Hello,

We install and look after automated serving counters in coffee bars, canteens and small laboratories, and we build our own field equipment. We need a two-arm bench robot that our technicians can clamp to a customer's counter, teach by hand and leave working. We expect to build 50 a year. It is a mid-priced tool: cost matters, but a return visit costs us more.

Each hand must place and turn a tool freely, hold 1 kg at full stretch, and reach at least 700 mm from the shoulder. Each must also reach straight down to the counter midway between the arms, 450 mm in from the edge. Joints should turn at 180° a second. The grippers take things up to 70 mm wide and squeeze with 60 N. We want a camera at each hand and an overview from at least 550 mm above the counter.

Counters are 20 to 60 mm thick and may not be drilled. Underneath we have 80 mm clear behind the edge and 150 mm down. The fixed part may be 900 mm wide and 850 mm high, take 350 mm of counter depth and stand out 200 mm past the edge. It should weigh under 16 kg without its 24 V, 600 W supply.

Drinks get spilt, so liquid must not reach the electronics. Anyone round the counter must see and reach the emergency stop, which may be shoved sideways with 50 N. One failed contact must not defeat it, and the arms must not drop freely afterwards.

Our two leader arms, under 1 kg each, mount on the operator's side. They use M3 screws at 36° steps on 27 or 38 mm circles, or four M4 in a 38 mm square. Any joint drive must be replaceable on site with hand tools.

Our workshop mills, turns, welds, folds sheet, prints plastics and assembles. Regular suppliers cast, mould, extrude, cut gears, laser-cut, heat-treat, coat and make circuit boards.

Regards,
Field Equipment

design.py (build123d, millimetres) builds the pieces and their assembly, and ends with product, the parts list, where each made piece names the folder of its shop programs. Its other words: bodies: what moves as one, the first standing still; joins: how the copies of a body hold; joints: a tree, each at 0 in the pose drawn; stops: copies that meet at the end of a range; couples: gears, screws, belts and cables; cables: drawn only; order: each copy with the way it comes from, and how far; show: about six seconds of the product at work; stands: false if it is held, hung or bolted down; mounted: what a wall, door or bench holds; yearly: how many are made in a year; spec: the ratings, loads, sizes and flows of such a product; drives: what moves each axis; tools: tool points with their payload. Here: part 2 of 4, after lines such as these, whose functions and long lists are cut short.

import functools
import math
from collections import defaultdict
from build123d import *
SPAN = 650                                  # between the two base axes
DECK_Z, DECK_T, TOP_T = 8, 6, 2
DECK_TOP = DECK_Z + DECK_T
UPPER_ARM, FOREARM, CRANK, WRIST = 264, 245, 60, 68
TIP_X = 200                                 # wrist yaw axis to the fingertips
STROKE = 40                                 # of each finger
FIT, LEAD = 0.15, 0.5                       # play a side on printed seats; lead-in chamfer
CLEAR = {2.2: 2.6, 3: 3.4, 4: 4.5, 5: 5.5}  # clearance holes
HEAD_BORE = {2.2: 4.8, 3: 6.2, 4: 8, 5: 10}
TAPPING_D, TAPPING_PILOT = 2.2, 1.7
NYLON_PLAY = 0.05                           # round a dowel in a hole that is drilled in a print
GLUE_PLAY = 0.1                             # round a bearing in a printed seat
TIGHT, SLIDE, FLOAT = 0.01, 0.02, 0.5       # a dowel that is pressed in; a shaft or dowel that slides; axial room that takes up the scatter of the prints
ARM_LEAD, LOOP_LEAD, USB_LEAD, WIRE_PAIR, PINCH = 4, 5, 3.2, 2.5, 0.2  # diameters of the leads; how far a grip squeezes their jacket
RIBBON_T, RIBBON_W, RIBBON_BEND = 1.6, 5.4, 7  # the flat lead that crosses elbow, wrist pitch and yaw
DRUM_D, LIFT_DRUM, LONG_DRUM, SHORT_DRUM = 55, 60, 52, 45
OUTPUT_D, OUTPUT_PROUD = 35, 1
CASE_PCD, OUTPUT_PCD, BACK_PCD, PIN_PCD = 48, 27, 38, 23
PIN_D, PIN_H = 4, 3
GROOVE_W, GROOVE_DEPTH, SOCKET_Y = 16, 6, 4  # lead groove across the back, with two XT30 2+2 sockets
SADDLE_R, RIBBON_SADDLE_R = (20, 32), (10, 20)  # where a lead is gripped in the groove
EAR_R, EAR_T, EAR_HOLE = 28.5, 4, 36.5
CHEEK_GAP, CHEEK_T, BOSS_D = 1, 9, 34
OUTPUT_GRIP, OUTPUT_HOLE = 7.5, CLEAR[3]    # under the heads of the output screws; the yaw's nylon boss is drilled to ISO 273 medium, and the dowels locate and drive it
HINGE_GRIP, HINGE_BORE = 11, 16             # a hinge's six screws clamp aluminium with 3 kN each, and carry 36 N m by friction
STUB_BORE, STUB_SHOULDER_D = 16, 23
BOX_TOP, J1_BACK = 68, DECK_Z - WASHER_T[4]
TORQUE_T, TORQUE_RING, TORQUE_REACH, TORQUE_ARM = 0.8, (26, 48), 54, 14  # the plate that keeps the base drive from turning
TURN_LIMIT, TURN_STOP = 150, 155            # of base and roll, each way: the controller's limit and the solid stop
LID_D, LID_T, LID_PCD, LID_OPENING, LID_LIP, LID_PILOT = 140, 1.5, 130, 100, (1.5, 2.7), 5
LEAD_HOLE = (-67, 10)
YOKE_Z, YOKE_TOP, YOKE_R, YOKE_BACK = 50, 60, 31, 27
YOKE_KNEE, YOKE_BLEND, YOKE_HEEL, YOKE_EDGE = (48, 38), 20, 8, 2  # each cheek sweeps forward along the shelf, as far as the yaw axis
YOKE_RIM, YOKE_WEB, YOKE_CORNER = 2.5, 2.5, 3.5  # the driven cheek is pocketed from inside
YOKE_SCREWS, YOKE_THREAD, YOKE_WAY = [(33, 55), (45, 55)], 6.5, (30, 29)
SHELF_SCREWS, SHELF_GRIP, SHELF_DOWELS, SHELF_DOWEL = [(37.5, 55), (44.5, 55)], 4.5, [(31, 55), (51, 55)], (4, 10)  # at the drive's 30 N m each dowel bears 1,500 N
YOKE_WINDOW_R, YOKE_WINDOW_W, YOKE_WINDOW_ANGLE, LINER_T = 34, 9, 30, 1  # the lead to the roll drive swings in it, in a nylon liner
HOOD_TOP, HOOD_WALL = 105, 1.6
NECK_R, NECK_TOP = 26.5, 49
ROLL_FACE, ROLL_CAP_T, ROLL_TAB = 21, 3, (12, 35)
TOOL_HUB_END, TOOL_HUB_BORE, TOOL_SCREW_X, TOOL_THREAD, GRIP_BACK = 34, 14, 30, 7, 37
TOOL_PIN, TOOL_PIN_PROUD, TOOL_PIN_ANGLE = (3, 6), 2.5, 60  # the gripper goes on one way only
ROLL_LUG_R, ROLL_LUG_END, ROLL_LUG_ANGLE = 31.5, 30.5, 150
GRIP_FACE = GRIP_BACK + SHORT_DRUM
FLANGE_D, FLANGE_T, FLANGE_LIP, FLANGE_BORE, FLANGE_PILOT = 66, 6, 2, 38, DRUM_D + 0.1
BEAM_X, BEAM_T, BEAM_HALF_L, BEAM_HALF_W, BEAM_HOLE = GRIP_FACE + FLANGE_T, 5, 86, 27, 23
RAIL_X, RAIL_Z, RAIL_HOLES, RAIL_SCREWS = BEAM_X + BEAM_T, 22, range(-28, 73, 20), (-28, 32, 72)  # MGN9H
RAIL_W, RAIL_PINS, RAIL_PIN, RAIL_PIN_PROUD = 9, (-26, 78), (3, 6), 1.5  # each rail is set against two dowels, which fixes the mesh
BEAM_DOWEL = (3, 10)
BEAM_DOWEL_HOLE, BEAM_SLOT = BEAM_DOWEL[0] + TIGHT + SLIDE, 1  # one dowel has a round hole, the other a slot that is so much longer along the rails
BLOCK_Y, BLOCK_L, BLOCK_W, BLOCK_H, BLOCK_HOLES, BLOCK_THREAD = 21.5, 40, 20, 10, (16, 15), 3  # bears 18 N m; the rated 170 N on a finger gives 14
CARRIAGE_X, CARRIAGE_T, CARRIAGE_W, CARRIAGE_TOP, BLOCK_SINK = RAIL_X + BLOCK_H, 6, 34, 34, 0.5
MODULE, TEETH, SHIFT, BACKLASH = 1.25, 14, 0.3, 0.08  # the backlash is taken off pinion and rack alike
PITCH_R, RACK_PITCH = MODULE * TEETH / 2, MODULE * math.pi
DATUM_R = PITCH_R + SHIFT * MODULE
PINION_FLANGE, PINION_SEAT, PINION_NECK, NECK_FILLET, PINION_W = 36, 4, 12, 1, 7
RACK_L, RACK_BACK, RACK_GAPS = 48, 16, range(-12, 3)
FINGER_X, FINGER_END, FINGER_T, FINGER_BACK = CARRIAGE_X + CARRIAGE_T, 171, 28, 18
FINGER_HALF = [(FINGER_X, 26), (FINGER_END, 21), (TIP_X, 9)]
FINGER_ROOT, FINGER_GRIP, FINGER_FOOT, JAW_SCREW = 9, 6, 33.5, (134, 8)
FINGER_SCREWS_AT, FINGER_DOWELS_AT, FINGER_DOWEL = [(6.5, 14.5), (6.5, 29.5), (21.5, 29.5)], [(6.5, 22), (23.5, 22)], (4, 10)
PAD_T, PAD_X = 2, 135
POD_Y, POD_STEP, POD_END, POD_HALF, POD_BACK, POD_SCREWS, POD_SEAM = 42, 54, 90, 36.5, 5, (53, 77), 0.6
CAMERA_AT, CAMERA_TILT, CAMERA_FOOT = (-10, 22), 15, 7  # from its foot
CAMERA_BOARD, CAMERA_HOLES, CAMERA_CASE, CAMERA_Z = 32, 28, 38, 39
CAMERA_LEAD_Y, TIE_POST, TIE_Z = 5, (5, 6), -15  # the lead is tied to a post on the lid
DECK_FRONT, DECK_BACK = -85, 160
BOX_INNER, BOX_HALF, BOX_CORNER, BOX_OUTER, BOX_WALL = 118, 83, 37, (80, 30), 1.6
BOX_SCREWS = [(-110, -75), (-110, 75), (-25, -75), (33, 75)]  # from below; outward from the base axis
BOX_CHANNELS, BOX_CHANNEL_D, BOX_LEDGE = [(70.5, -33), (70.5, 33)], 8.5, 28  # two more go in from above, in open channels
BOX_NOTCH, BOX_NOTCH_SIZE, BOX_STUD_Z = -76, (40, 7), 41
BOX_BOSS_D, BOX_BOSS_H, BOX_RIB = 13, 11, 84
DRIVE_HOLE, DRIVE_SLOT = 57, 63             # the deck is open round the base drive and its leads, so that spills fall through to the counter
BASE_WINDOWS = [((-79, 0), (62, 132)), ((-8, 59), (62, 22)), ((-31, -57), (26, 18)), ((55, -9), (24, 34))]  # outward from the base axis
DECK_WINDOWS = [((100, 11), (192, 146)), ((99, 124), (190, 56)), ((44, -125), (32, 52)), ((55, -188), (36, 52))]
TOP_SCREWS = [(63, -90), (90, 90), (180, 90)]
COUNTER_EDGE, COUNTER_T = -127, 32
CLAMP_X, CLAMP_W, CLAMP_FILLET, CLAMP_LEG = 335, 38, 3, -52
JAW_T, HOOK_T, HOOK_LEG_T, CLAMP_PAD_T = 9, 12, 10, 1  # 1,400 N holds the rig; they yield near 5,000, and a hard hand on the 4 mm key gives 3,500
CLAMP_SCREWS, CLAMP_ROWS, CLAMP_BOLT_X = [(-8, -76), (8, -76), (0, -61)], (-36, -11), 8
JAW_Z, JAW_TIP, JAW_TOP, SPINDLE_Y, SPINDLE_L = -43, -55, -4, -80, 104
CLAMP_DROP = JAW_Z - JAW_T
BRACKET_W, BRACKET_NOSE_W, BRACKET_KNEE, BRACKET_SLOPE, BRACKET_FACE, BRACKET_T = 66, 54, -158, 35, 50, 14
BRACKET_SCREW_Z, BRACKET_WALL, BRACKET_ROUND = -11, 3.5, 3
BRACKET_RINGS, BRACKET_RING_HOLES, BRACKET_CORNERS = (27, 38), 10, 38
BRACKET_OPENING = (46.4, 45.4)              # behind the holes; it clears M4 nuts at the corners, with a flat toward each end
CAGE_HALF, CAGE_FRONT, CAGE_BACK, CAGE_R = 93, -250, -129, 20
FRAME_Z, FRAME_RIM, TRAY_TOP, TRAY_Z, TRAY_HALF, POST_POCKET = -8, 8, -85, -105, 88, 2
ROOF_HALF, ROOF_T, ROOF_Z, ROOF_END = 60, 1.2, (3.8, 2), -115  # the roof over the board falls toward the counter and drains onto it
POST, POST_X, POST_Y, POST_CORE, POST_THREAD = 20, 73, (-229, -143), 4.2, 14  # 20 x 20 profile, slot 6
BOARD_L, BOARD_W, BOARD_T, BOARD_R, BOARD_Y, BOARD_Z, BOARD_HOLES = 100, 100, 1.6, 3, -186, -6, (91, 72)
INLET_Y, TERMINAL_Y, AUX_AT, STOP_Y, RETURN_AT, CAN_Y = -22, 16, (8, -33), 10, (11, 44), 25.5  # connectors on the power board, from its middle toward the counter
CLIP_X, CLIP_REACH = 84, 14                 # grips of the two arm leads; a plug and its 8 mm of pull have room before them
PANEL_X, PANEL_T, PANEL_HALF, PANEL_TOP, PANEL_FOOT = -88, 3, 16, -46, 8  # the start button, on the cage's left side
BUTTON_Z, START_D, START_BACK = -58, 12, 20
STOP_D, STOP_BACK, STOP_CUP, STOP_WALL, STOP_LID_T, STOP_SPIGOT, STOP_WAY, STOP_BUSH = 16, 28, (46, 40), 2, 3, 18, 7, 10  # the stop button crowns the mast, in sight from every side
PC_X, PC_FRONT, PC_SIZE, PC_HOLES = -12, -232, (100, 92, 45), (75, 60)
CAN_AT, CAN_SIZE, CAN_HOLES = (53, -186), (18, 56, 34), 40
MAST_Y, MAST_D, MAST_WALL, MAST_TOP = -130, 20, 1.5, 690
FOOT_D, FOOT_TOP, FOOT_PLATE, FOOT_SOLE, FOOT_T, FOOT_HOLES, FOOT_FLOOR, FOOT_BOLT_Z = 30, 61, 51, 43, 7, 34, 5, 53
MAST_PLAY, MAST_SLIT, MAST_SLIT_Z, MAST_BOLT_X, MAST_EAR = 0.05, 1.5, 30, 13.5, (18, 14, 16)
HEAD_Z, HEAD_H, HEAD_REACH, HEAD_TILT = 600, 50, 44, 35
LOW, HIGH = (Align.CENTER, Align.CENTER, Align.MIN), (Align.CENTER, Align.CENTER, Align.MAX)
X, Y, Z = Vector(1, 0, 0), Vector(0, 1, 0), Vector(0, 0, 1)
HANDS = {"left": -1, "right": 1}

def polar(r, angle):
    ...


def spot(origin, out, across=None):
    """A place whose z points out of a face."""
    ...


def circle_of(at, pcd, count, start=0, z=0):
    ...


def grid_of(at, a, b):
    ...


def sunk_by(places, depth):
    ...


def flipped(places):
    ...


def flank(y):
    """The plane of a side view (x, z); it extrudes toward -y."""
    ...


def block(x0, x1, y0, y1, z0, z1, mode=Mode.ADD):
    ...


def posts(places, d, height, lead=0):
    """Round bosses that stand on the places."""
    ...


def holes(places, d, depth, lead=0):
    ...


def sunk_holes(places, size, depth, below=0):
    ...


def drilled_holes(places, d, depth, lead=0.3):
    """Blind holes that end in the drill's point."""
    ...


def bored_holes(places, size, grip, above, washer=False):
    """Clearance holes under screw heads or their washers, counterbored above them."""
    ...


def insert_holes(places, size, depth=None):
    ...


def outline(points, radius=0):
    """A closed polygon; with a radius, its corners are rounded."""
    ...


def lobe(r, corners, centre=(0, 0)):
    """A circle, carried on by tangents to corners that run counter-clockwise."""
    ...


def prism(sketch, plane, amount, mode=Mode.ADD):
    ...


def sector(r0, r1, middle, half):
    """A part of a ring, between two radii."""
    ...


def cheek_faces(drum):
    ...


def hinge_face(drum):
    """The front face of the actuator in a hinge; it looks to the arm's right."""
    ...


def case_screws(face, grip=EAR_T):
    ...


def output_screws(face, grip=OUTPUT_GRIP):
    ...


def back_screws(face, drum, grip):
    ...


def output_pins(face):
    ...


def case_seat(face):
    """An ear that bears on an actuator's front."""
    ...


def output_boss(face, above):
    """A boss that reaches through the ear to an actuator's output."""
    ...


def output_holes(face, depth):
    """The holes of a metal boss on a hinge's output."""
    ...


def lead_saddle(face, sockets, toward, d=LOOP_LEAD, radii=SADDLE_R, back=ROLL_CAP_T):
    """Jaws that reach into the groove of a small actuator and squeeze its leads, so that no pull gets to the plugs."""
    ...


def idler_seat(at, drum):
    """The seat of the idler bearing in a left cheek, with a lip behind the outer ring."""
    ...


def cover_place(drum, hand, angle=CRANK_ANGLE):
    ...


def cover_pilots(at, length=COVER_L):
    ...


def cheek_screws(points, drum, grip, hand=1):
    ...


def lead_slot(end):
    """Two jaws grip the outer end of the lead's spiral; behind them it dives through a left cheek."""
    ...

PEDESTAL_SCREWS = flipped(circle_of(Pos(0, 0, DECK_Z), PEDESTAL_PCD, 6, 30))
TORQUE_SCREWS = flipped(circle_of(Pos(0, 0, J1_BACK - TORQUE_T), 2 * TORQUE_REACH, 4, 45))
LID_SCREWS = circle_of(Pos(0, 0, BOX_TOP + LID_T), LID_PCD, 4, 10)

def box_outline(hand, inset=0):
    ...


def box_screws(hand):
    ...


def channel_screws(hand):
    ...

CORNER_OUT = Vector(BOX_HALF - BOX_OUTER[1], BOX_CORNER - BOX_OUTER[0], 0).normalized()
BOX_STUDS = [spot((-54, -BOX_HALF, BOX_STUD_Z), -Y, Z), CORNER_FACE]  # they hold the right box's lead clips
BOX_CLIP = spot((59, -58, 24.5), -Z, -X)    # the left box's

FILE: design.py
def base_box(hand):
    """A cover over pedestal and leads; it bears none of the arm's load."""
    ceiling = BOX_TOP - BOX_WALL
    with BuildPart() as p:
        prism(box_outline(hand), Plane.XY.offset(DECK_TOP), BOX_TOP - DECK_TOP)
        chamfer(p.faces().sort_by(Axis.Z)[-1].edges(), 2)
        with BuildPart(mode=Mode.SUBTRACT) as room:
            prism(box_outline(hand, BOX_WALL), Plane.XY.offset(DECK_TOP), ceiling - DECK_TOP)
            chamfer(room.faces().sort_by(Axis.Z)[-1].edges(), 1.2)
        for points, height in ((BOX_SCREWS, BOX_BOSS_H), (BOX_CHANNELS, ceiling - DECK_TOP)):
            with BuildSketch(Plane.XY.offset(DECK_TOP)):
                with Locations(*[(hand * x, y) for x, y in points]):
                    Circle(BOX_BOSS_D / 2)
                add(box_outline(hand), mode=Mode.INTERSECT)
            extrude(amount=height)
        block(-hand * BOX_RIB, -hand * (BOX_RIB + BOX_WALL), 1 - BOX_HALF, BOX_HALF - 1, ceiling - 6, ceiling)  # a rib under the top
        posts(sunk_by(LID_SCREWS, LID_T + 9), 9, 9 - BOX_WALL)
        holes(channel_screws(hand), CLEAR[4], BOX_LEDGE - DECK_TOP)
        with BuildSketch(Plane.XY.offset(BOX_LEDGE)) as channels:
            for x, y in BOX_CHANNELS:
                screw, out = Vector(hand * x, y), Vector(hand * CORNER_OUT.X, math.copysign(CORNER_OUT.Y, y)) * BOX_CHANNEL_D / 2
                SlotCenterPoint(screw + out, screw, BOX_CHANNEL_D)
        extrude(channels.sketch, BOX_TOP - BOX_LEDGE, mode=Mode.SUBTRACT)
        holes([Pos(0, 0, BOX_TOP)], LID_OPENING, BOX_WALL)
        insert_holes(sunk_by(LID_SCREWS, LID_T), 3)
        insert_holes(sunk_by(box_screws(hand), DECK_T), 4)
        holes(flipped([Pos(*LEAD_HOLE, ceiling)]), STUB_BORE, BOX_WALL, 0.3)
        with BuildSketch(flank(3 - BOX_HALF)):
            with Locations((hand * (BOX_NOTCH - 8), DECK_TOP)):
                RectangleRounded(BOX_NOTCH_SIZE[0], 2 * BOX_NOTCH_SIZE[1], 3)
        extrude(amount=3, mode=Mode.SUBTRACT)
        if hand > 0:
            holes(BOX_STUDS, CLEAR[4], 3)
        else:
            posts(flipped([BOX_CLIP]), 11, ceiling - BOX_CLIP.position.Z)
            insert_holes([BOX_CLIP], 4)
    return p.part


@functools.cache
def make_left_base_box():
    return base_box(-1)


@functools.cache
def make_right_base_box():
    return base_box(1)


# ================================================================ wrist
J5 = spot((WRIST, 0, YOKE_Z + EAR_T), -Z, X)            # on the yoke
J5_OUTPUT = spot((0, 0, YOKE_Z + EAR_T), -Z, X)         # seen from the wrist housing
J6 = spot((ROLL_FACE, 0, 0), X, Z)
J7 = spot((GRIP_FACE, 0, 0), X, Z)                      # at roll 0 its lead leaves below, like that of the roll drive
ROLL_BACK = ROLL_FACE - SHORT_DRUM
ROLL_TAB_SCREWS = [spot((ROLL_BACK - ROLL_CAP_T, k * ROLL_TAB[0], ROLL_TAB[1]), -X) for k in (-1, 1)]


def yoke_outline():
    top = YOKE_TOP + 2
    with BuildSketch() as s:
        add(lobe(EAR_R, [YOKE_KNEE, (WRIST, YOKE_Z), (WRIST, top), (YOKE_HEEL, top)]))
        fillet(s.vertices().sort_by_distance(YOKE_KNEE)[0], YOKE_BLEND)
        fillet(s.vertices().group_by(Axis.X)[-1] + [s.vertices().sort_by_distance((YOKE_HEEL, top))[0]], YOKE_CORNER)
    return s.sketch


def yoke_pocket():
    """The hollow in a cheek's inner face; it spares the rim, the boss and the pad that the shelf bears on."""
    x, z, top = YOKE_BACK - 2, YOKE_Z - 4, YOKE_TOP + 2 - YOKE_RIM
    corners = [(YOKE_KNEE[0], z), (x, z), (x, top), (YOKE_HEEL + 1.5, top)]
    with BuildSketch() as s:
        add(lobe(EAR_R - YOKE_RIM, corners))
        fillet([s.vertices().sort_by_distance(corner)[0] for corner in corners], YOKE_CORNER)
        Circle(BOSS_D / 2, mode=Mode.SUBTRACT)
    return s.sketch


def yoke_cheek(hand):
    inner, outer = cheek_faces(LONG_DRUM)
    with BuildPart() as p:
        prism(yoke_outline(), flank(outer if hand > 0 else -inner), CHEEK_T)
        chamfer(p.faces().sort_by(Axis.Y)[-1 if hand > 0 else 0].outer_wire().edges(), YOKE_EDGE)
    return p.part


def shelf_outline(half, back):
    with BuildSketch() as s:
        with BuildLine():
            Polyline((WRIST, half), (back, half), (back, -half), (WRIST, -half))
            ThreePointArc((WRIST, -half), (WRIST + half, 0), (WRIST, half))
        make_face()
    return s.sketch


def shelf_window(inset=0):
    with BuildSketch() as s:
        with BuildLine(mode=Mode.PRIVATE) as swing:
            CenterArc((WRIST, 0), YOKE_WINDOW_R, 180 - YOKE_WINDOW_ANGLE, 2 * YOKE_WINDOW_ANGLE)
        SlotArc(swing.edge(), YOKE_WINDOW_W - 2 * inset)
    return s.sketch


def shelf_threads():
    return cheek_screws(YOKE_SCREWS, LONG_DRUM, 0) + cheek_screws(SHELF_SCREWS, LONG_DRUM, 0, -1)


SHELF_DOWEL_PLACES = cheek_screws(SHELF_DOWELS, LONG_DRUM, 0, -1)
SHELF_SCREW_PLACES = cheek_screws(SHELF_SCREWS, LONG_DRUM, SHELF_GRIP, -1)


@functools.cache
def make_wrist_shelf():
    """Carries the yaw actuator between the two cheeks."""
    with BuildPart() as p:
        prism(shelf_outline(YOKE_R, YOKE_BACK), Plane.XY.offset(YOKE_Z), YOKE_TOP - YOKE_Z)
        holes([Pos(WRIST, 0, YOKE_TOP)], DRUM_D + 2 * FIT, YOKE_TOP - YOKE_Z - EAR_T, LEAD)
        case_seat(J5)
        prism(shelf_window(), Plane.XY.offset(YOKE_Z), YOKE_TOP - YOKE_Z, Mode.SUBTRACT)
        holes(shelf_threads(), 3, YOKE_THREAD)
        drilled_holes(SHELF_DOWEL_PLACES, SHELF_DOWEL[0], SHELF_DOWEL[1] / 2 + 1, 0)
    return p.part


@functools.cache
def make_window_liner():
    """Keeps the leads off the shelf's edges"""
    with BuildPart() as p:
        prism(shelf_window(GLUE_PLAY), Plane.XY.offset(YOKE_Z), YOKE_TOP - YOKE_Z)
        prism(shelf_window(GLUE_PLAY + LINER_T), Plane.XY.offset(YOKE_Z), YOKE_TOP - YOKE_Z, Mode.SUBTRACT)
        fillet([e for face in p.faces().filter_by(Axis.Z) for e in face.inner_wires()[0].edges()], LEAD)
    return p.part


@functools.cache
def make_wrist_yoke():
    """The driven cheek: it is screwed to the pitch output, and dowelled and screwed to the shelf."""
    face, inner = hinge_face(LONG_DRUM), cheek_faces(LONG_DRUM)[0]
    boss = EAR_T + CHEEK_GAP - OUTPUT_PROUD
    with BuildPart() as p:
        add(yoke_cheek(-1))
        prism(yoke_pocket(), flank(-inner), CHEEK_T - YOKE_WEB, Mode.SUBTRACT)
        posts(flipped([face * Pos(0, 0, EAR_T + CHEEK_GAP)]), BOSS_D, boss, LEAD)
        output_holes(face, boss + CHEEK_T)
        holes(output_screws(face, boss + CHEEK_T), HEAD_BORE[3], boss + CHEEK_T - HINGE_GRIP)
        bored_holes(SHELF_SCREW_PLACES, 3, SHELF_GRIP, CHEEK_T)
        holes(flipped(SHELF_DOWEL_PLACES), SHELF_DOWEL[0] + TIGHT + SLIDE, CHEEK_T)
        cover_pilots(cover_place(LONG_DRUM, -1))
    return p.part


@functools.cache
def make_wrist_cheek():
    inner = cheek_faces(LONG_DRUM)[0]
    with BuildPart() as p:
        add(yoke_cheek(1))
        block(40, 49, inner - 1.5, inner, YOKE_Z - 3, YOKE_Z - FIT)                      # ledge that locates it under the shelf
        idler_seat(Location(), LONG_DRUM)
        bored_holes(cheek_screws(YOKE_SCREWS, LONG_DRUM, SHELF_GRIP), 3, SHELF_GRIP, CHEEK_T)
        lead_slot(YOKE_WAY)
        cover_pilots(cover_place(LONG_DRUM, 1))
    return p.part


HOOD_SCREWS = back_screws(J5, SHORT_DRUM, 3)[::2]


@functools.cache
def make_wrist_hood():
    """Covers the yaw actuator and its leads; its rear corners are cut back in facets."""
    with BuildPart() as p:
        for inset, mode in ((0, Mode.ADD), (HOOD_WALL, Mode.SUBTRACT)):
            with BuildPart(mode=mode) as shape:
                prism(shelf_outline(YOKE_R - 0.3 - inset, YOKE_BACK + inset), Plane.XY.offset(YOKE_TOP + 0.2), HOOD_TOP - YOKE_TOP - 0.2 - inset)
                for k in (-1, 1):
                    out = Vector(-0.72, k * 0.66, 0.21).normalized()
                    split(bisect_by=Plane(Vector(YOKE_BACK, k * 28.5, YOKE_TOP) - out * inset, z_dir=out), keep=Keep.BOTTOM)
                if not inset:
                    chamfer(shape.faces().sort_by(Axis.Z)[-1].edges(), 1.2)
        with BuildSketch(Plane.YZ.offset(YOKE_BACK)):                                    # vents toward the forearm
            with Locations((0, (YOKE_TOP + HOOD_TOP) / 2)), GridLocations(6, 0, 3, 1):
                SlotOverall(32, 3, rotation=90)
        extrude(amount=HOOD_WALL, mode=Mode.SUBTRACT)
        posts(sunk_by(HOOD_SCREWS, 3), 10, HOOD_TOP - YOKE_Z - EAR_T - SHORT_DRUM - 1)
        lead_saddle(J5, (-1, 1), -1, RIBBON_T, RIBBON_SADDLE_R, HOOD_TOP - YOKE_Z - EAR_T - SHORT_DRUM - 1)
        bored_holes(HOOD_SCREWS, 3, 3, 5)
    return p.part


def roll_lug(angle, r, x0, x1):
    """One of the two lugs that stop the roll; they stand opposite each other at roll 0."""
    prism(sector(r, ROLL_LUG_R, angle, (180 - TURN_STOP) / 2), Plane.YZ.offset(x0), x1 - x0)


@functools.cache
def make_wrist_housing():
    """Hangs from the yaw actuator by its neck and holds the roll actuator by its front."""
    with BuildPart() as p:
        posts([Pos(0, 0, 16)], 2 * NECK_R, NECK_TOP - 16, 1)
        block(ROLL_BACK, -10, -ROLL_TAB[0] - 5, ROLL_TAB[0] + 5, 20, ROLL_TAB[1] + 5)
        block(-30, ROLL_BACK, -30, 30, 0, ROLL_TAB[1] + 5 + FIT, Mode.SUBTRACT)
        with BuildSketch(Plane.YZ.offset(ROLL_FACE)):
            add(lobe(EAR_R, [(10, NECK_TOP - 6), (-10, NECK_TOP - 6)]))
        extrude(amount=EAR_T)
        block(ROLL_FACE + EAR_T, 30, -30, 30, 0, 32, Mode.SUBTRACT)
        holes([spot((-30, 0, 0), -X)], DRUM_D + 2 * FIT, 30 + ROLL_FACE)
        holes(flipped([Pos(0, 0, 0)]), EAR_HOLE, NECK_TOP - 4)
        case_seat(J6)
        output_boss(J5_OUTPUT, 5)
        block(-30, -16, -7, 7, 20, NECK_TOP - 4, Mode.SUBTRACT)                          # way for the lead, and room for it to swing
        block(-30, -18, -NECK_R, NECK_R, ROLL_TAB[1] + 5, NECK_TOP, Mode.SUBTRACT)
        roll_lug(ROLL_LUG_ANGLE, DRUM_D / 2 + 0.5, ROLL_FACE, ROLL_LUG_END)
        with BuildSketch(Plane.XZ):
            with Locations((2, 34)):
                SlotOverall(26, 8)
        extrude(amount=30, both=True, mode=Mode.SUBTRACT)
        insert_holes(sunk_by(ROLL_TAB_SCREWS, ROLL_CAP_T), 3, 6.5)
    return p.part


@functools.cache
def make_wrist_cap():
    with BuildPart() as p:
        with BuildSketch(Plane.YZ.offset(ROLL_BACK - ROLL_CAP_T)):
            add(lobe(DRUM_D / 2, [(ROLL_TAB[0] + 5, ROLL_TAB[1] + 5), (-ROLL_TAB[0] - 5, ROLL_TAB[1] + 5)]))
        extrude(amount=ROLL_CAP_T)
        chamfer(p.faces().sort_by(Axis.X)[0].edges(), 1)
        block(-30, 0, -7, 7, 22, 50, Mode.SUBTRACT)
        lead_saddle(J6, (-1,), -1)
        lead_saddle(J6, (1,), 1, RIBBON_T, RIBBON_SADDLE_R)
        sunk_holes(back_screws(J6, SHORT_DRUM, ROLL_CAP_T) + ROLL_TAB_SCREWS, 3, ROLL_CAP_T)
    return p.part


def tool_screws(r):
    return [spot((TOOL_SCREW_X, *polar(r, a)), (0, *polar(1, a))) for a in (0, 90, 180, 270)]


TOOL_HUB_SCREWS = [s for k, s in enumerate(output_screws(J6)) if k % 3]
TOOL_PIN_PLACE = spot((TOOL_HUB_END, *polar(OUTPUT_PCD / 2, TOOL_PIN_ANGLE)), X)


@functools.cache
def make_tool_hub():
    with BuildPart() as p:
        with BuildSketch(Plane.YZ.offset(ROLL_FACE + OUTPUT_PROUD)):
            Circle(OUTPUT_D / 2)
        extrude(amount=TOOL_HUB_END - ROLL_FACE - OUTPUT_PROUD)
        chamfer(p.edges().filter_by(GeomType.CIRCLE), LEAD)
        holes([spot((TOOL_HUB_END, 0, 0), X)], TOOL_HUB_BORE, TOOL_HUB_END - ROLL_FACE)
        bored_holes(TOOL_HUB_SCREWS, 3, OUTPUT_GRIP, 6)
        holes(flipped(output_pins(J6)), PIN_D + 0.1, PIN_H + 1)
        holes(tool_screws(OUTPUT_D / 2), 3, TOOL_THREAD)
        holes([TOOL_PIN_PLACE], TOOL_PIN[0], TOOL_PIN[1] - TOOL_PIN_PROUD + 1)
    return p.part


GRIP_BACK_SCREWS = back_screws(J7, SHORT_DRUM, GRIP_BACK - TOOL_HUB_END)


@functools.cache
def make_tool_socket():
    """Screwed to the gripper actuator's back, it slips over the tool hub."""
    mouth = ROLL_FACE + EAR_T + CHEEK_GAP
    with BuildPart() as p:
        posts([spot((GRIP_BACK, 0, 0), -X)], DRUM_D, GRIP_BACK - mouth, LEAD)
        roll_lug(ROLL_LUG_ANGLE + 180, DRUM_D / 2 - 2, mouth, GRIP_BACK - 1)
        lead_saddle(J7, (-1,), -1)
        holes([spot((mouth, 0, 0), -X)], OUTPUT_D + 2 * FIT, TOOL_HUB_END - mouth, LEAD)
        holes(flipped([TOOL_PIN_PLACE]), TOOL_PIN[0] + FIT, GRIP_BACK - TOOL_HUB_END, 0.3)
        sunk_holes(GRIP_BACK_SCREWS, 3, GRIP_BACK - TOOL_HUB_END)
        holes(sunk_by(GRIP_BACK_SCREWS, -10), 7.2, 10)
        bored_holes(tool_screws(24), 3, 8, 5)
    return p.part


# ================================================================ gripper
OTHER_FINGER = Rot(180, 0, 0)
FLANGE_SCREWS = case_screws(J7, FLANGE_T + BEAM_T)
RAIL_SCREW_PLACES = [turn * spot((RAIL_X + 3, y, RAIL_Z), X) for turn in (Location(), OTHER_FINGER) for y in RAIL_SCREWS]
POD_SCREW_PLACES = [spot((BEAM_X - 3, y, 0), -X) for y in POD_SCREWS]
RAIL_PIN_PLACES = [turn * spot((RAIL_X, y, RAIL_Z - (RAIL_W + RAIL_PIN[0] + TIGHT) / 2), X) for turn in (Location(), OTHER_FINGER) for y in RAIL_PINS]
BLOCK_SCREWS = grid_of(spot((FINGER_X, BLOCK_Y, RAIL_Z), X, Y), *BLOCK_HOLES)
FINGER_SCREWS = [spot((FINGER_X + FINGER_GRIP, y, z), X) for y, z in FINGER_SCREWS_AT]
FINGER_DOWELS = [spot((FINGER_X, y, z), X) for y, z in FINGER_DOWELS_AT]
JAW_SCREWS = [spot((JAW_SCREW[0], FINGER_BACK + 4.5, k * JAW_SCREW[1]), Y) for k in (-1, 1)]
WRIST_CAMERA = Pos(BEAM_X, 0, CAMERA_Z)
CAMERA_FOOT_SCREWS = [spot((5, k * CAMERA_FOOT, 0), X) for k in (-1, 1)]
CAMERA_FRAME = Pos(CAMERA_AT[0], 0, CAMERA_AT[1]) * Rot(0, CAMERA_TILT, 0) * spot((0, 0, 0), X, Y)  # on the board's front, looking along z
CAMERA_SCREWS = flipped(grid_of(Pos(0, 0, -4.6), CAMERA_HOLES, CAMERA_HOLES))


def beam_dowels(face, z):
    return circle_of(face, CASE_PCD, 2, 90, z)


@functools.cache
def make_gripper_flange():
    r, lip = FLANGE_D / 2, FLANGE_PILOT / 2
    profile = [(FLANGE_BORE / 2, 0), (lip, 0), (lip, LEAD - FLANGE_LIP), (lip + LEAD, -FLANGE_LIP), (r - 1, -FLANGE_LIP), (r, 1 - FLANGE_LIP), (r, FLANGE_T - LEAD), (r - LEAD, FLANGE_T), (FLANGE_BORE / 2, FLANGE_T)]
    with BuildPart() as p:
        revolve(Plane.XZ * outline(profile), Axis.Z)
        holes(case_screws(Location(), FLANGE_T), CLEAR[3], FLANGE_T)
        holes(beam_dowels(Location(), FLANGE_T), BEAM_DOWEL[0], FLANGE_T)
    return p.part


def beam_outline():
    """In y and z."""
    tab, top = CAMERA_FOOT + 6, CAMERA_Z + 6
    with BuildSketch() as s:
        add(outline([(-BEAM_HALF_L, -BEAM_HALF_W), (BEAM_HALF_L, -BEAM_HALF_W), (BEAM_HALF_L, BEAM_HALF_W), (tab, BEAM_HALF_W), (tab, top), (-tab, top), (-tab, BEAM_HALF_W), (-BEAM_HALF_L, BEAM_HALF_W)], 4))
        Circle(CASE_PCD / 2 + 5.5)
        Circle(BEAM_HOLE / 2, mode=Mode.SUBTRACT)
        for y, length in ((39.5, 18), (65, 15)):                                         # windows between the rails
            with Locations((-y, 0), (y, 0)):
                RectangleRounded(length, 32, 4, mode=Mode.SUBTRACT)
    return s.sketch


BEAM_ROUND_PLACE, BEAM_SLOT_PLACE = beam_dowels(J7, FLANGE_T + BEAM_T)


def beam_slot():
    """In y and z. Its flanks keep the beam from turning about the other dowel."""
    with BuildSketch() as s:
        with Locations((BEAM_SLOT_PLACE.position.Y, BEAM_SLOT_PLACE.position.Z)):
            SlotCenterToCenter(BEAM_SLOT, BEAM_DOWEL_HOLE)
    return s.sketch


def beam_tapped():
    return sunk_by(RAIL_SCREW_PLACES, 3) + [turn * spot((RAIL_X, y, 0), X) for turn in (Location(), OTHER_FINGER) for y in POD_SCREWS]


def beam_sunk():
    return FLANGE_SCREWS + [WRIST_CAMERA * s for s in CAMERA_FOOT_SCREWS]


@functools.cache
def make_gripper_beam():
    with BuildPart() as p:
        prism(beam_outline(), Plane.YZ.offset(BEAM_X), BEAM_T)
        holes(beam_tapped(), 3, BEAM_T)
        sunk_holes(beam_sunk(), 3, BEAM_T)
        holes(RAIL_PIN_PLACES, RAIL_PIN[0], BEAM_T)
        holes([BEAM_ROUND_PLACE], BEAM_DOWEL_HOLE, BEAM_T)
        prism(beam_slot(), Plane.YZ.offset(BEAM_X), BEAM_T, Mode.SUBTRACT)
    return p.part


@functools.cache
def make_rail_pod():
    """Guards one end of the rails and stops the carriage."""
    back, stop, inner = BEAM_X - POD_BACK, CARRIAGE_W + STROKE, CARRIAGE_TOP + 0.5
    with BuildPart() as p:
        side = [(back, POD_Y), (back, POD_END), (FINGER_X, POD_END), (FINGER_X, POD_STEP + 6), (RAIL_X + 6, POD_STEP), (RAIL_X + 6, POD_Y)]
        prism(outline(side), Plane.XY.offset(-POD_HALF), 2 * POD_HALF)
        fillet(p.faces().sort_by(Axis.Y)[-1].edges().filter_by(Axis.X), 6)
        chamfer(p.faces().sort_by(Axis.X)[0].edges() + [e for e in p.faces().sort_by(Axis.X)[-1].edges() if e.center().Y > POD_STEP + 7], 1.5)
        with BuildSketch(Plane.YZ.offset(RAIL_X)):                                       # the seam that runs round it
            RectangleRounded(2 * POD_END + 2, 2 * POD_HALF + 2, 6)
            RectangleRounded(2 * (POD_END - POD_SEAM), 2 * (POD_HALF - POD_SEAM), 6 - POD_SEAM, mode=Mode.SUBTRACT)
        extrude(amount=-2 * POD_SEAM, mode=Mode.SUBTRACT)
        block(BEAM_X, RAIL_X + FIT, POD_Y, BEAM_HALF_L + FIT, -BEAM_HALF_W - FIT, BEAM_HALF_W + FIT, Mode.SUBTRACT)
        block(RAIL_X, FINGER_X, POD_Y, stop, -inner, inner, Mode.SUBTRACT)
        block(RAIL_X, CARRIAGE_X + 1, POD_Y, BEAM_HALF_L + FIT, -BEAM_HALF_W - FIT, BEAM_HALF_W + FIT, Mode.SUBTRACT)
        block(RAIL_X, CARRIAGE_X + 1, POD_Y, BLOCK_Y + BLOCK_L / 2 + STROKE + 1.5, -inner, inner, Mode.SUBTRACT)
        bored_holes(POD_SCREW_PLACES, 3, 3, POD_BACK)
        for k in (-1, 1):                                                                # pockets, which also clear the tip of a rail screw
            block(back + 2, RAIL_X + FIT, POD_Y + 3, BEAM_HALF_L - 3, k * 6, k * (POD_HALF - 2.5), Mode.SUBTRACT)
        block(RAIL_X + 2, FINGER_X - 2, stop + 3, BEAM_HALF_L + FIT, 4 - POD_HALF, POD_HALF - 4, Mode.SUBTRACT)
    return p.part

def pinion_profile():
    """The turned blank, in radius and height over the actuator's face; the neck leaves room for the cutter."""
    top, tip = FINGER_X - GRIP_FACE, DATUM_R + MODULE
    return [(0, OUTPUT_PROUD), (PINION_FLANGE / 2, OUTPUT_PROUD), (PINION_FLANGE / 2, PINION_SEAT), (PINION_NECK / 2, PINION_SEAT), (PINION_NECK / 2, top - PINION_W),
            (tip, top - PINION_W), (tip, top - LEAD), (tip - LEAD, top), (0, top)]


PINION_SCREWS = output_screws(Location(), PINION_SEAT - OUTPUT_PROUD)


@functools.cache
def make_pinion():
    """Involute, 20 degrees, on a flange for the actuator's output."""
    pressure = math.radians(20)
    base, tip, root = PITCH_R * math.cos(pressure), DATUM_R + MODULE + 0.1, DATUM_R - 1.25 * MODULE
    thickness = MODULE * (math.pi / 2 + 2 * SHIFT * math.tan(pressure)) - BACKLASH
    involute = lambda r: math.tan(a := math.acos(base / r)) - a
    half = lambda r: 180 / TEETH - math.degrees(thickness / (2 * PITCH_R) + involute(PITCH_R) - involute(r))
    radii = [base + (tip - base) * f for f in (0, 0.15, 0.4, 0.7, 1)]
    with BuildSketch() as gap:
        with BuildLine():
            for k in (-1, 1):
                Line(polar(root, k * half(base)), polar(base, k * half(base)))
                Spline(*[polar(r, k * half(r)) for r in radii])
            for r, angle in ((root, half(base)), (tip, half(tip))):
                ThreePointArc(polar(r, -angle), (r, 0), polar(r, angle))
        make_face()
    with BuildPart() as p:
        revolve(Plane.XZ * outline(pinion_profile()), Axis.Z)
        fillet(p.edges().filter_by(GeomType.CIRCLE).group_by(SortBy.RADIUS)[0], NECK_FILLET)
        with BuildSketch(Plane.XY.offset(FINGER_X - GRIP_FACE)):
            with PolarLocations(0, TEETH, 180 / TEETH):
                add(gap.sketch)
        extrude(amount=-PINION_W, mode=Mode.SUBTRACT)
        sunk_holes(PINION_SCREWS, 3, PINION_SEAT - OUTPUT_PROUD)
        holes(flipped(output_pins(Location())), PIN_D + 0.1, PINION_SEAT - OUTPUT_PROUD)
    return p.part


def carriage_outline():
    """In y and z, before the teeth are cut."""
    tip = DATUM_R - MODULE
    return outline([(-RACK_L, tip), (CARRIAGE_W, tip), (CARRIAGE_W, CARRIAGE_TOP), (1, CARRIAGE_TOP), (1, RACK_BACK), (-RACK_L, RACK_BACK)], 0.5)


@functools.cache
def make_carriage():
    """Rides on a rail block and carries a finger; its rack reaches past the pinion. Drawn shut."""
    half = lambda z: (RACK_PITCH / 2 + BACKLASH) / 2 + (DATUM_R - z) * math.tan(math.radians(20))
    tip, root = DATUM_R - MODULE - 0.1, DATUM_R + 1.25 * MODULE
    with BuildPart() as p:
        prism(carriage_outline(), Plane.YZ.offset(CARRIAGE_X), CARRIAGE_T)
        with BuildSketch(Plane.YZ.offset(CARRIAGE_X)):
            with Locations(*[((k + 0.5) * RACK_PITCH, 0) for k in RACK_GAPS]):
                add(outline([(-half(tip), tip), (half(tip), tip), (half(root), root), (-half(root), root)]))
        extrude(amount=CARRIAGE_T, mode=Mode.SUBTRACT)
        sunk_holes(BLOCK_SCREWS, 3, CARRIAGE_T, BLOCK_SINK)                              # the cones centre it on its block
        holes(FINGER_DOWELS, FINGER_DOWEL[0], CARRIAGE_T)
        holes(sunk_by(FINGER_SCREWS, FINGER_GRIP), 3, CARRIAGE_T)
    return p.part


def finger_taper():
    prism(outline([(x, -z) for x, z in FINGER_HALF] + FINGER_HALF[::-1]), flank(40), 40, Mode.INTERSECT)


def finger_seam(gap):
    """The line between a finger and its jaw, in x and y."""
    root = FINGER_X + FINGER_ROOT
    return [(root + gap, PAD_T), (root + gap, 10), (root + 4 + gap, 15), (root + 11 + gap, FINGER_BACK), (FINGER_END + gap, FINGER_BACK)]


@functools.cache
def make_finger():
    with BuildPart() as p:
        prism(outline([(FINGER_X, PAD_T), *finger_seam(0), (FINGER_END, FINGER_T - 5), (FINGER_END - 12, FINGER_T), (FINGER_X, FINGER_T)]), Plane.XY.offset(-30), 60)
        finger_taper()
        chamfer([e for e in p.edges() if e.center().Y > FINGER_T - 3 and abs(e.center().Z) > 10], 2)
        block(FINGER_X, FINGER_X + 0.6, 0, FINGER_T, -30, DATUM_R + 2, Mode.SUBTRACT)    # clears the pinion and the other rack
        block(CARRIAGE_X - 2, FINGER_X + 2, PAD_T, FINGER_T - 2, 0.5 - FINGER_HALF[0][1], -RACK_BACK - 1)  # skirt over the other rack
        block(FINGER_X, FINGER_X + FINGER_GRIP, PAD_T, FINGER_T - 2, RAIL_Z, FINGER_FOOT)  # foot for the two outer screws
        drilled_holes(flipped(FINGER_DOWELS), FINGER_DOWEL[0] + NYLON_PLAY, FINGER_DOWEL[1] - CARRIAGE_T + 0.5)
        bored_holes(FINGER_SCREWS, 3, FINGER_GRIP, 20, washer=True)
        block(FINGER_X + FINGER_GRIP, FINGER_X + FINGER_ROOT, PAD_T, FINGER_SCREWS_AT[0][0], FINGER_SCREWS_AT[0][1] - 3, FINGER_SCREWS_AT[0][1] + 3, Mode.SUBTRACT)
        holes(JAW_SCREWS, CLEAR[3], 4.5)
        block(JAW_SCREW[0] + 7, FINGER_END - 12, FINGER_BACK, FINGER_T - 3.5, -14, 14, Mode.SUBTRACT)  # a pocket behind the jaw
        with BuildSketch(flank(FINGER_T)):
            with Locations(*[(JAW_SCREW[0] - 9, k * JAW_SCREW[1]) for k in (-1, 1)]):
                SlotCenterToCenter(18, HEAD_BORE[3])
        extrude(amount=FINGER_T - FINGER_BACK - 4.5, mode=Mode.SUBTRACT)
    return p.part


@functools.cache
def make_jaw():
    """The exchangeable fingertip."""
    seam = finger_seam(FIT)
    with BuildPart() as p:
        with BuildSketch(Plane.XY.offset(-30)):
            with BuildLine():
                Polyline((TIP_X, 6), (TIP_X, PAD_T), *seam, (seam[-1][0], FINGER_T - 5))
                ThreePointArc((seam[-1][0], FINGER_T - 5), (TIP_X - 13, 16), (TIP_X, 6))
            make_face()
        extrude(amount=60)
        finger_taper()
        for x0, x1 in ((FINGER_X + FINGER_ROOT + 5, JAW_SCREW[0] - 5), (JAW_SCREW[0] + 5, FINGER_END - 4)):  # pockets
            block(x0, x1, PAD_T + 3, FINGER_BACK, -17.5, 17.5, Mode.SUBTRACT)
        block(FINGER_END - 4, TIP_X - 15, PAD_T + 3, FINGER_BACK - 4, -12, 12, Mode.SUBTRACT)
        insert_holes(sunk_by(JAW_SCREWS, 4.5), 3)
    return p.part


def pad_outline():
    (x0, z0), (x1, z1), (x2, z2) = FINGER_HALF
    edge = [(PAD_X, z1 + (z0 - z1) * (x1 - PAD_X) / (x1 - x0) - 0.5), (x1, z1 - 0.5), (x2, z2 - 0.5)]
    return outline([(x, -z) for x, z in edge] + edge[::-1], 2)


@functools.cache
def make_finger_pad():
    with BuildPart() as p:
        prism(pad_outline(), flank(PAD_T), PAD_T)
    return p.part


@functools.cache
def make_camera_case():
    """For a 32 mm USB camera board; its foot is screwed to a 5 mm tab at x = 0."""
    plane = Plane(CAMERA_FRAME)
    with BuildPart() as p:
        with BuildSketch(plane.offset(-8)):
            RectangleRounded(CAMERA_CASE, CAMERA_CASE, 5)
        extrude(amount=15)
        chamfer(p.faces().sort_by(Axis(plane.origin, plane.z_dir))[-1].edges(), 1.5)
        block(-14, 0, -CAMERA_FOOT - 5, CAMERA_FOOT + 5, -4.5, 6.5)
        block(0, 10, -20, 20, -10, 6.5, Mode.SUBTRACT)
        with BuildSketch(plane.offset(-8)):
            RectangleRounded(CAMERA_BOARD + 1, CAMERA_BOARD + 1, 2)
        extrude(amount=13, mode=Mode.SUBTRACT)
        feet = grid_of(CAMERA_FRAME, CAMERA_HOLES, CAMERA_HOLES)
        posts(feet, 5.6, 5.5)
        holes(flipped(feet), TAPPING_PILOT, 5.8)
        holes([CAMERA_FRAME * Pos(0, 0, 7)], 15, 3)
        insert_holes(sunk_by(CAMERA_FOOT_SCREWS, 5), 3)
    return p.part


@functools.cache
def make_camera_lid():
    with BuildPart() as p:
        with BuildSketch(Plane.XY.offset(-10.1)):
            RectangleRounded(CAMERA_CASE, CAMERA_CASE, 5)
        extrude(amount=2)
        chamfer(p.faces().sort_by(Axis.Z)[0].edges(), 1)
        with BuildSketch(Plane.XY.offset(-8.1)):
            with GridLocations(CAMERA_HOLES - 2.4, CAMERA_HOLES - 2.4, 2, 2):
                RectangleRounded(7, 7, 2)
        extrude(amount=6.5)
        bored_holes(CAMERA_SCREWS, TAPPING_D, 3, 6)
        block(-6, 6, 0, 10, -11, -8, Mode.SUBTRACT)                                      # for the lead's plug
        face = CAMERA_LEAD_Y - USB_LEAD / 2
        block(-TIE_POST[0] / 2, TIE_POST[0] / 2, face - TIE_POST[1], face, TIE_Z - 3, -8.1)
    return p.part


# ================================================================ deck, clamps, cage and mast
def both_sides(points):
    return [(k * x, y) for k in (-1, 1) for x, y in points]


def mirrored(half):
    return half + [(-x, y) for x, y in half[::-1]]


TONGUE_HALF, TONGUE_FRONT = CAGE_HALF - FRAME_RIM, CAGE_FRONT + FRAME_RIM
POSTS = both_sides([(POST_X, y) for y in POST_Y])
FOOT_SCREWS = grid_of(Pos(0, MAST_Y, DECK_TOP + FOOT_T), FOOT_HOLES, FOOT_HOLES)
BOARD = spot((0, BOARD_Y, BOARD_Z), -Z, X)
BOARD_SCREWS = grid_of(BOARD * Pos(0, 0, BOARD_T), *BOARD_HOLES)
CAGE_CLIPS = [spot((k * CLIP_X, BOARD_Y + TERMINAL_Y - CLIP_REACH, FRAME_Z), -Z, -Y) for k in (-1, 1)]
PC = Pos(PC_X, PC_FRONT + PC_SIZE[1] / 2, TRAY_TOP)
CAN = Pos(*CAN_AT, TRAY_TOP)
PANEL_INSERTS = [Pos(-POST_X - 4, BOARD_Y + k * (PANEL_HALF - 4.5), TRAY_TOP) for k in (-1, 1)]
START_PLACE = spot((PANEL_X, BOARD_Y, BUTTON_Z), -X, Z)
TRAY_SCREWS = flipped(sunk_by(grid_of(PC, *PC_HOLES) + [CAN * Pos(0, k * CAN_HOLES / 2, 0) for k in (-1, 1)] + PANEL_INSERTS, 3))


def tongued(half):
    """A deck outline with the tongue over the cage."""
    with BuildSketch() as s:
        Polygon(*mirrored([(TONGUE_HALF, TONGUE_FRONT), (TONGUE_HALF, DECK_FRONT), *half]), align=None)
        fillet(s.vertices().group_by(Axis.Y)[0], CAGE_R - FRAME_RIM)
        fillet([v for v in s.vertices() if v.Y > DECK_FRONT - 1 and abs(v.X) > TONGUE_HALF + 1], 4)
    return s.sketch


def deck_outline():
    axis, (x, y) = SPAN / 2, BOX_OUTER
    inner = axis - BOX_INNER
    with BuildSketch() as s:
        add(tongued([(axis + BOX_CORNER + 1, DECK_FRONT), (axis + x + 1, -y), (axis + x + 1, y), (axis + BOX_CORNER + 1, -DECK_FRONT), (inner + 8, -DECK_FRONT), (inner + 8, DECK_BACK)]))
        for centre, size in DECK_WINDOWS + [((axis + dx, dy), size) for (dx, dy), size in BASE_WINDOWS]:
            with Locations(*both_sides([centre])):
                RectangleRounded(*size, 8, mode=Mode.SUBTRACT)
        with Locations(*both_sides([(axis, 0)])):
            Circle(DRIVE_HOLE / 2, mode=Mode.SUBTRACT)
            SlotOverall(2 * DRIVE_SLOT, GROOVE_W, mode=Mode.SUBTRACT)
        with Locations((0, BOARD_Y - 10)):
            RectangleRounded(2 * ROOF_HALF, 76, 10, mode=Mode.SUBTRACT)
        with Locations((0, MAST_Y)):
            Circle(STOP_BUSH / 2 + 2 * FIT, mode=Mode.SUBTRACT)
    return s.sketch


def at_bases(places):
    return [Pos(hand * SPAN / 2, 0, 0) * place for hand in HANDS.values() for place in places]


def deck_holes():
    """Countersunk from above, plain, tapped M4 and tapped M5."""
    top = lambda points: [Pos(x, y, DECK_TOP) for x, y in points]
    m4 = top(both_sides(TOP_SCREWS + [(SPAN / 2 + x, y) for x, y in BOX_CHANNELS])) + sunk_by(FOOT_SCREWS, FOOT_T) + flipped(sunk_by(at_bases(TORQUE_SCREWS), DECK_TOP - J1_BACK + TORQUE_T))
    return top(POSTS), top(both_sides([(SPAN / 2 + x, y) for x, y in BOX_SCREWS])), m4, top(both_sides([(CLAMP_X + x, y) for x, y in CLAMP_SCREWS]))


@functools.cache
def make_deck():
    """Its edges are broken by 0.5 after cutting"""
    sunk, plain, m4, m5 = deck_holes()
    with BuildPart() as p:
        prism(deck_outline(), Plane.XY.offset(DECK_Z), DECK_T)
        sunk_holes(sunk, 5, DECK_T)
        sunk_holes(at_bases(PEDESTAL_SCREWS), 4, DECK_T)
        holes(plain, CLEAR[4], DECK_T)
        holes(m4, 4, DECK_T)
        holes(m5, 5, DECK_T)
    return p.part


def deck_top_outline():
    edge = SPAN / 2 - BOX_INNER - 0.5
    with BuildSketch() as s:
        add(tongued([(edge, DECK_FRONT), (edge, DECK_BACK)]))
        with Locations((0, MAST_Y)):
            RectangleRounded(FOOT_SOLE + 1, FOOT_SOLE + 1, 3.5, mode=Mode.SUBTRACT)
        with Locations(*both_sides(TOP_SCREWS)):
            Circle(2.5, mode=Mode.SUBTRACT)
    return s.sketch


@functools.cache
def make_deck_top():
    with BuildPart() as p:
        prism(deck_top_outline(), Plane.XY.offset(DECK_TOP), TOP_T)
    return p.part


CLAMP_SCREW_PLACES = [spot((x, y, CLAMP_PAD_T), -Z) for x, y in CLAMP_SCREWS]
CLAMP_BACK, HOOK_TOP, HOOK_STEP = COUNTER_EDGE - JAW_T - HOOK_T, CLAMP_PAD_T + HOOK_LEG_T, DECK_FRONT - 0.5
BRACKET_SCREWS = [spot((k * CLAMP_BOLT_X, CLAMP_BACK + HOOK_T, BRACKET_SCREW_Z), Y) for k in (-1, 1)]


def clamp_bolts(z):
    return [spot((k * CLAMP_BOLT_X, CLAMP_BACK, z), -Y) for k in (-1, 1)]


def clamp_angle(side, corner):
    """An angle from its side view (y, z), with a fillet in its inside corner."""
    with BuildPart() as p:
        prism(outline(side), Plane.YZ.offset(-CLAMP_W / 2), CLAMP_W)
        fillet(p.edges().filter_by(Axis.X).sort_by_distance((0, *corner))[0], CLAMP_FILLET)
    return p.part


@functools.cache
def make_clamp_hook():
    y, z = CLAMP_BACK + HOOK_T, CLAMP_PAD_T
    with BuildPart() as p:
        add(clamp_angle([(CLAMP_LEG, z), (CLAMP_LEG, HOOK_TOP), (CLAMP_BACK, HOOK_TOP), (CLAMP_BACK, CLAMP_DROP), (y, CLAMP_DROP), (y, z)], (y, z)))
        block(-CLAMP_W / 2, CLAMP_W / 2, HOOK_STEP, CLAMP_LEG, DECK_Z, HOOK_TOP, Mode.SUBTRACT)  # rebate for the deck
        sunk_holes(CLAMP_SCREW_PLACES, 5, DECK_Z - CLAMP_PAD_T)
        sunk_holes(BRACKET_SCREWS, 4, HOOK_T)
        holes(clamp_bolts(CLAMP_ROWS[0]), CLEAR[5], HOOK_T)
    return p.part


@functools.cache
def make_clamp_jaw():
    """Two rows of tapped holes set it for counters to 35 or to 60 thick."""
    y = COUNTER_EDGE - JAW_T
    with BuildPart() as p:
        add(clamp_angle([(JAW_TIP, CLAMP_DROP), (JAW_TIP, JAW_Z), (COUNTER_EDGE, JAW_Z), (COUNTER_EDGE, JAW_TOP), (y, JAW_TOP), (y, CLAMP_DROP)], (COUNTER_EDGE, JAW_Z)))
        for row in CLAMP_ROWS:
            holes(sunk_by(clamp_bolts(row), HOOK_T), 5, JAW_T)
        holes([Pos(0, SPINDLE_Y, JAW_Z)], 8, JAW_T)
    return p.part


def clamp_pad_outline():
    half, front = CLAMP_W / 2 - 1, COUNTER_EDGE + 2
    return outline([(-half, front), (half, front), (half, DECK_FRONT), (-half, DECK_FRONT)], 3)


@functools.cache
def make_clamp_pad():
    """Bears on the counter under the hook, so that the spindle doesn't bend the deck."""
    with BuildPart() as p:
        prism(clamp_pad_outline(), Plane.XY, CLAMP_PAD_T)
    return p.part


@functools.cache
def make_leader_bracket():
    """A sloping, perforated mount, screwed to the clamp hook."""
    c, s = polar(1, BRACKET_SLOPE)
    face = Plane((0, BRACKET_KNEE, DECK_TOP), x_dir=X, z_dir=(0, -s, c))
    nose = (BRACKET_KNEE - BRACKET_FACE * c, DECK_TOP - BRACKET_FACE * s)
    under, wall = (nose[0] + BRACKET_T * s, nose[1] - BRACKET_T * c), CLAMP_BACK - 11
    side = [(DECK_FRONT - 0.3, 1), (DECK_FRONT - 0.3, DECK_TOP), (BRACKET_KNEE, DECK_TOP), nose, (nose[0], nose[1] - 9), under, (wall, under[1] + (wall - under[0]) * s / c), (wall, -18), (CLAMP_BACK, -18), (CLAMP_BACK, 1)]
    with BuildPart() as p:
        prism(outline(side), Plane.YZ.offset(-BRACKET_W / 2), BRACKET_W)
        fillet([p.edges().filter_by(Axis.X).sort_by_distance((0, *corner))[0] for corner in side[2:5]], 4)
        plan = mirrored([(BRACKET_NOSE_W / 2, nose[0] - 1), (BRACKET_NOSE_W / 2, CLAMP_BACK), (BRACKET_W / 2, DECK_FRONT)])
        prism(outline(plan), Plane.XY.offset(-40), 60, Mode.INTERSECT)
        flanks = [f for f in p.faces() if abs(f.normal_at().X) > 0.9]
        rim = [e for f in flanks for e in f.edges() if e.center().Y < DECK_FRONT - 1 and (e.center().Z > DECK_TOP - 1 or e.center().Y < wall - 1)]
        fillet([e for e in rim if e.center().Y < under[0] + 1 or (e.center() - face.origin).dot(face.z_dir) > -1 or e.center().Z > DECK_TOP - 1], BRACKET_ROUND)
        block(-CLAMP_W / 2 - FIT, CLAMP_W / 2 + FIT, CLAMP_BACK, DECK_FRONT, 0, HOOK_TOP, Mode.SUBTRACT)
        inner = mirrored([(BRACKET_NOSE_W / 2 - BRACKET_WALL + 1, CLAMP_BACK + 2), (BRACKET_W / 2 - BRACKET_WALL, DECK_FRONT - 3)])
        prism(outline(inner), Plane.XY, HOOK_TOP, Mode.SUBTRACT)                         # it is hollow from below
        middle = Location(face) * Pos(0, -BRACKET_FACE / 2, 0)
        with Locations(middle * Pos(0, 0, -BRACKET_WALL)):
            Box(*BRACKET_OPENING, BRACKET_T, align=HIGH, mode=Mode.SUBTRACT)
        for k, pcd in enumerate(BRACKET_RINGS):
            holes(circle_of(middle, pcd, BRACKET_RING_HOLES, k * 180 / BRACKET_RING_HOLES), CLEAR[3], BRACKET_WALL)
        holes(grid_of(middle, BRACKET_CORNERS, BRACKET_CORNERS), CLEAR[4], BRACKET_WALL)
        insert_holes(sunk_by(BRACKET_SCREWS, HOOK_T), 4, 9)
    return p.part


def cage_outline(half, front, back, radius):
    with BuildSketch() as s:
        with Locations((0, (front + back) / 2)):
            Rectangle(2 * half, back - front)
        fillet(s.vertices().group_by(Axis.Y)[0], radius)
    return s.sketch


def post_pockets(z0, z1):
    for x, y in POSTS:
        block(x - POST / 2 - FIT, x + POST / 2 + FIT, y - POST / 2 - FIT, y + POST / 2 + FIT, z0, z1, Mode.SUBTRACT)


@functools.cache
def make_cage_frame():
    """Lies under the deck's tongue and rises round its edge. A closed roof keeps whatever comes through the deck off the power board."""
    top = DECK_TOP + TOP_T - 0.5
    with BuildPart() as p:
        prism(cage_outline(CAGE_HALF, CAGE_FRONT, DECK_FRONT - 0.3, CAGE_R), Plane.XY.offset(FRAME_Z), top - FRAME_Z)
        for face, size in ((p.faces().sort_by(Axis.Z)[-1], 5), (p.faces().sort_by(Axis.Z)[0], 2)):
            chamfer([e for e in face.edges() if e.center().Y < DECK_FRONT - 1], size)
        block(-CAGE_HALF, CAGE_HALF, CAGE_BACK, DECK_FRONT, FRAME_Z, 2, Mode.SUBTRACT)   # clears the counter
        prism(cage_outline(TONGUE_HALF + 0.3, TONGUE_FRONT - 0.3, DECK_FRONT, CAGE_R - FRAME_RIM), Plane.XY.offset(DECK_Z), 10, Mode.SUBTRACT)
        block(-TONGUE_HALF + 4, TONGUE_HALF - 4, CAGE_BACK, DECK_FRONT, FRAME_Z, DECK_Z, Mode.SUBTRACT)
        block(-ROOF_HALF, ROOF_HALF, TONGUE_FRONT + 2, CAGE_BACK - 4, FRAME_Z, DECK_Z, Mode.SUBTRACT)
        block(-ROOF_HALF, ROOF_HALF, CAGE_FRONT + 4, TONGUE_FRONT + 2, FRAME_Z, ROOF_Z[0], Mode.SUBTRACT)
        block(-ROOF_HALF, ROOF_HALF, CAGE_BACK - 4, CAGE_BACK, ROOF_Z[1] + ROOF_T, DECK_Z, Mode.SUBTRACT)
        block(4 - CAGE_HALF, CAGE_HALF - 4, POST_Y[0] + 13, POST_Y[1] - 13, FRAME_Z, DECK_Z - 3, Mode.SUBTRACT)
        slope = [(TONGUE_FRONT + 2, ROOF_Z[0]), (ROOF_END, ROOF_Z[1])]
        prism(outline(slope + [(y, z + ROOF_T) for y, z in slope[::-1]]), Plane.YZ.offset(-ROOF_HALF), 2 * ROOF_HALF)
        for k in (-1, 1):                                                                # its kerbs, which run on over the counter
            block(k * ROOF_HALF, k * (ROOF_HALF + 2), TONGUE_FRONT + 2, ROOF_END, ROOF_Z[1], DECK_Z)
        posts([Pos(0, MAST_Y, ROOF_Z[1])], STOP_BUSH + 3, DECK_Z - ROOF_Z[1])             # a chimney for the stop button's leads
        holes([Pos(0, MAST_Y, DECK_Z)], STOP_WAY, DECK_Z - FRAME_Z)
        bosses = sunk_by(BOARD_SCREWS, BOARD_T)
        posts(flipped(bosses), 8, ROOF_Z[0] + ROOF_T - BOARD_Z)
        for x, y, _ in (boss.position for boss in bosses):
            block(x, math.copysign(ROOF_HALF, x), y - 1.5, y + 1.5, BOARD_Z + 3, ROOF_Z[0] + ROOF_T)
        insert_holes(bosses, 3)
        posts(flipped(CAGE_CLIPS), 12, DECK_Z - FRAME_Z - 1)
        insert_holes(CAGE_CLIPS, 4)
        post_pockets(FRAME_Z, FRAME_Z + POST_POCKET)
        holes([Pos(x, y, DECK_Z) for x, y in POSTS], CLEAR[5], DECK_Z - FRAME_Z)
    return p.part


POST_L = FRAME_Z - TRAY_TOP + 2 * POST_POCKET
TRAY_BOLTS = [spot((x, y, TRAY_TOP - POST_POCKET - 6), -Z) for x, y in POSTS]


@functools.cache
def make_cage_tray():
    with BuildPart() as p:
        prism(cage_outline(TRAY_HALF, CAGE_FRONT + 5, CAGE_BACK, CAGE_R - 8), Plane.XY.offset(TRAY_Z), TRAY_TOP - TRAY_Z)
        chamfer(p.faces().sort_by(Axis.Z)[0].edges() + p.faces().sort_by(Axis.Z)[-1].edges(), 1.5)
        prism(cage_outline(TRAY_HALF - 3, CAGE_FRONT + 8, CAGE_BACK - 3, CAGE_R - 11), Plane.XY.offset(TRAY_Z), TRAY_BOLTS[0].position.Z - TRAY_Z, Mode.SUBTRACT)
        block(-POST_X + 12, POST_X - 12, CAGE_FRONT + 8, CAGE_BACK - 3, TRAY_Z, TRAY_TOP - 3, Mode.SUBTRACT)
        block(-TRAY_HALF + 3, TRAY_HALF - 3, POST_Y[0] + 12, POST_Y[1] - 12, TRAY_Z, TRAY_TOP - 3, Mode.SUBTRACT)
        with BuildSketch(Plane(PC)):                                                     # vents
            with GridLocations(11, 0, 6, 1):
                SlotOverall(76, 8, rotation=90)
        extrude(amount=-3, mode=Mode.SUBTRACT)
        post_pockets(TRAY_TOP - POST_POCKET, TRAY_TOP)
        holes(TRAY_BOLTS, CLEAR[5], 6)
        holes(TRAY_SCREWS, CLEAR[3], 3)
    return p.part


@functools.cache
def make_button_panel():
    """Stands on the tray and holds the start button"""
    with BuildPart() as p:
        block(PANEL_X, PANEL_X + PANEL_T, BOARD_Y - PANEL_HALF, BOARD_Y + PANEL_HALF, TRAY_TOP, PANEL_TOP)
        fillet(p.edges().filter_by(Axis.X).group_by(Axis.Z)[-1], 4)
        for place in PANEL_INSERTS:
            x, y, _ = place.position
            block(PANEL_X + PANEL_T, x + 4.5, y - 4.5, y + 4.5, TRAY_TOP, TRAY_TOP + PANEL_FOOT)
        insert_holes(flipped(PANEL_INSERTS), 3, PANEL_FOOT)
        holes([START_PLACE], START_D + 0.4, PANEL_T)
    return p.part


def post_outline():
    """20 x 20 slotted profile, slot 6, without its core hole."""
    quarter = [(9.5, -10), (10, -9.5), (10, -3.1), (8.2, -3.1), (8.2, -5.5), (6.6, -5.5), (3.9, -2.8), (3.9, 2.8), (6.6, 5.5), (8.2, 5.5), (8.2, 3.1), (10, 3.1)]
    turned = [lambda x, y: (x, y), lambda x, y: (-y, x), lambda x, y: (-x, -y), lambda x, y: (y, -x)]
    return [turn(*point) for turn in turned for point in quarter]


@functools.cache
def make_cage_post():
    with BuildPart() as p:
        prism(outline(post_outline()), Plane.XY, POST_L)
        holes([Pos(0, 0, POST_L)], POST_CORE, POST_L)
        holes([Pos(0, 0, POST_L), Rot(180, 0, 0)], 5, POST_THREAD)
    return p.part


@functools.cache
def make_power_board():
    with BuildPart() as p:
        with BuildSketch():
            RectangleRounded(BOARD_L, BOARD_W, BOARD_R)
            with GridLocations(*BOARD_HOLES, 2, 2):
                Circle(1.6, mode=Mode.SUBTRACT)
        extrude(amount=BOARD_T)
    return p.part


MAST_Z = DECK_TOP + FOOT_FLOOR
FOOT_BOLTS, HEAD_BOLTS = [(k * MAST_BOLT_X, FOOT_BOLT_Z) for k in (-1, 1)], [(MAST_BOLT_X, HEAD_Z + HEAD_H * f) for f in (0.2, 0.8)]
MAST_CAMERA = Pos(0, HEAD_REACH, HEAD_Z + 12) * Rot(0, 0, 90) * Rot(0, HEAD_TILT, 0)
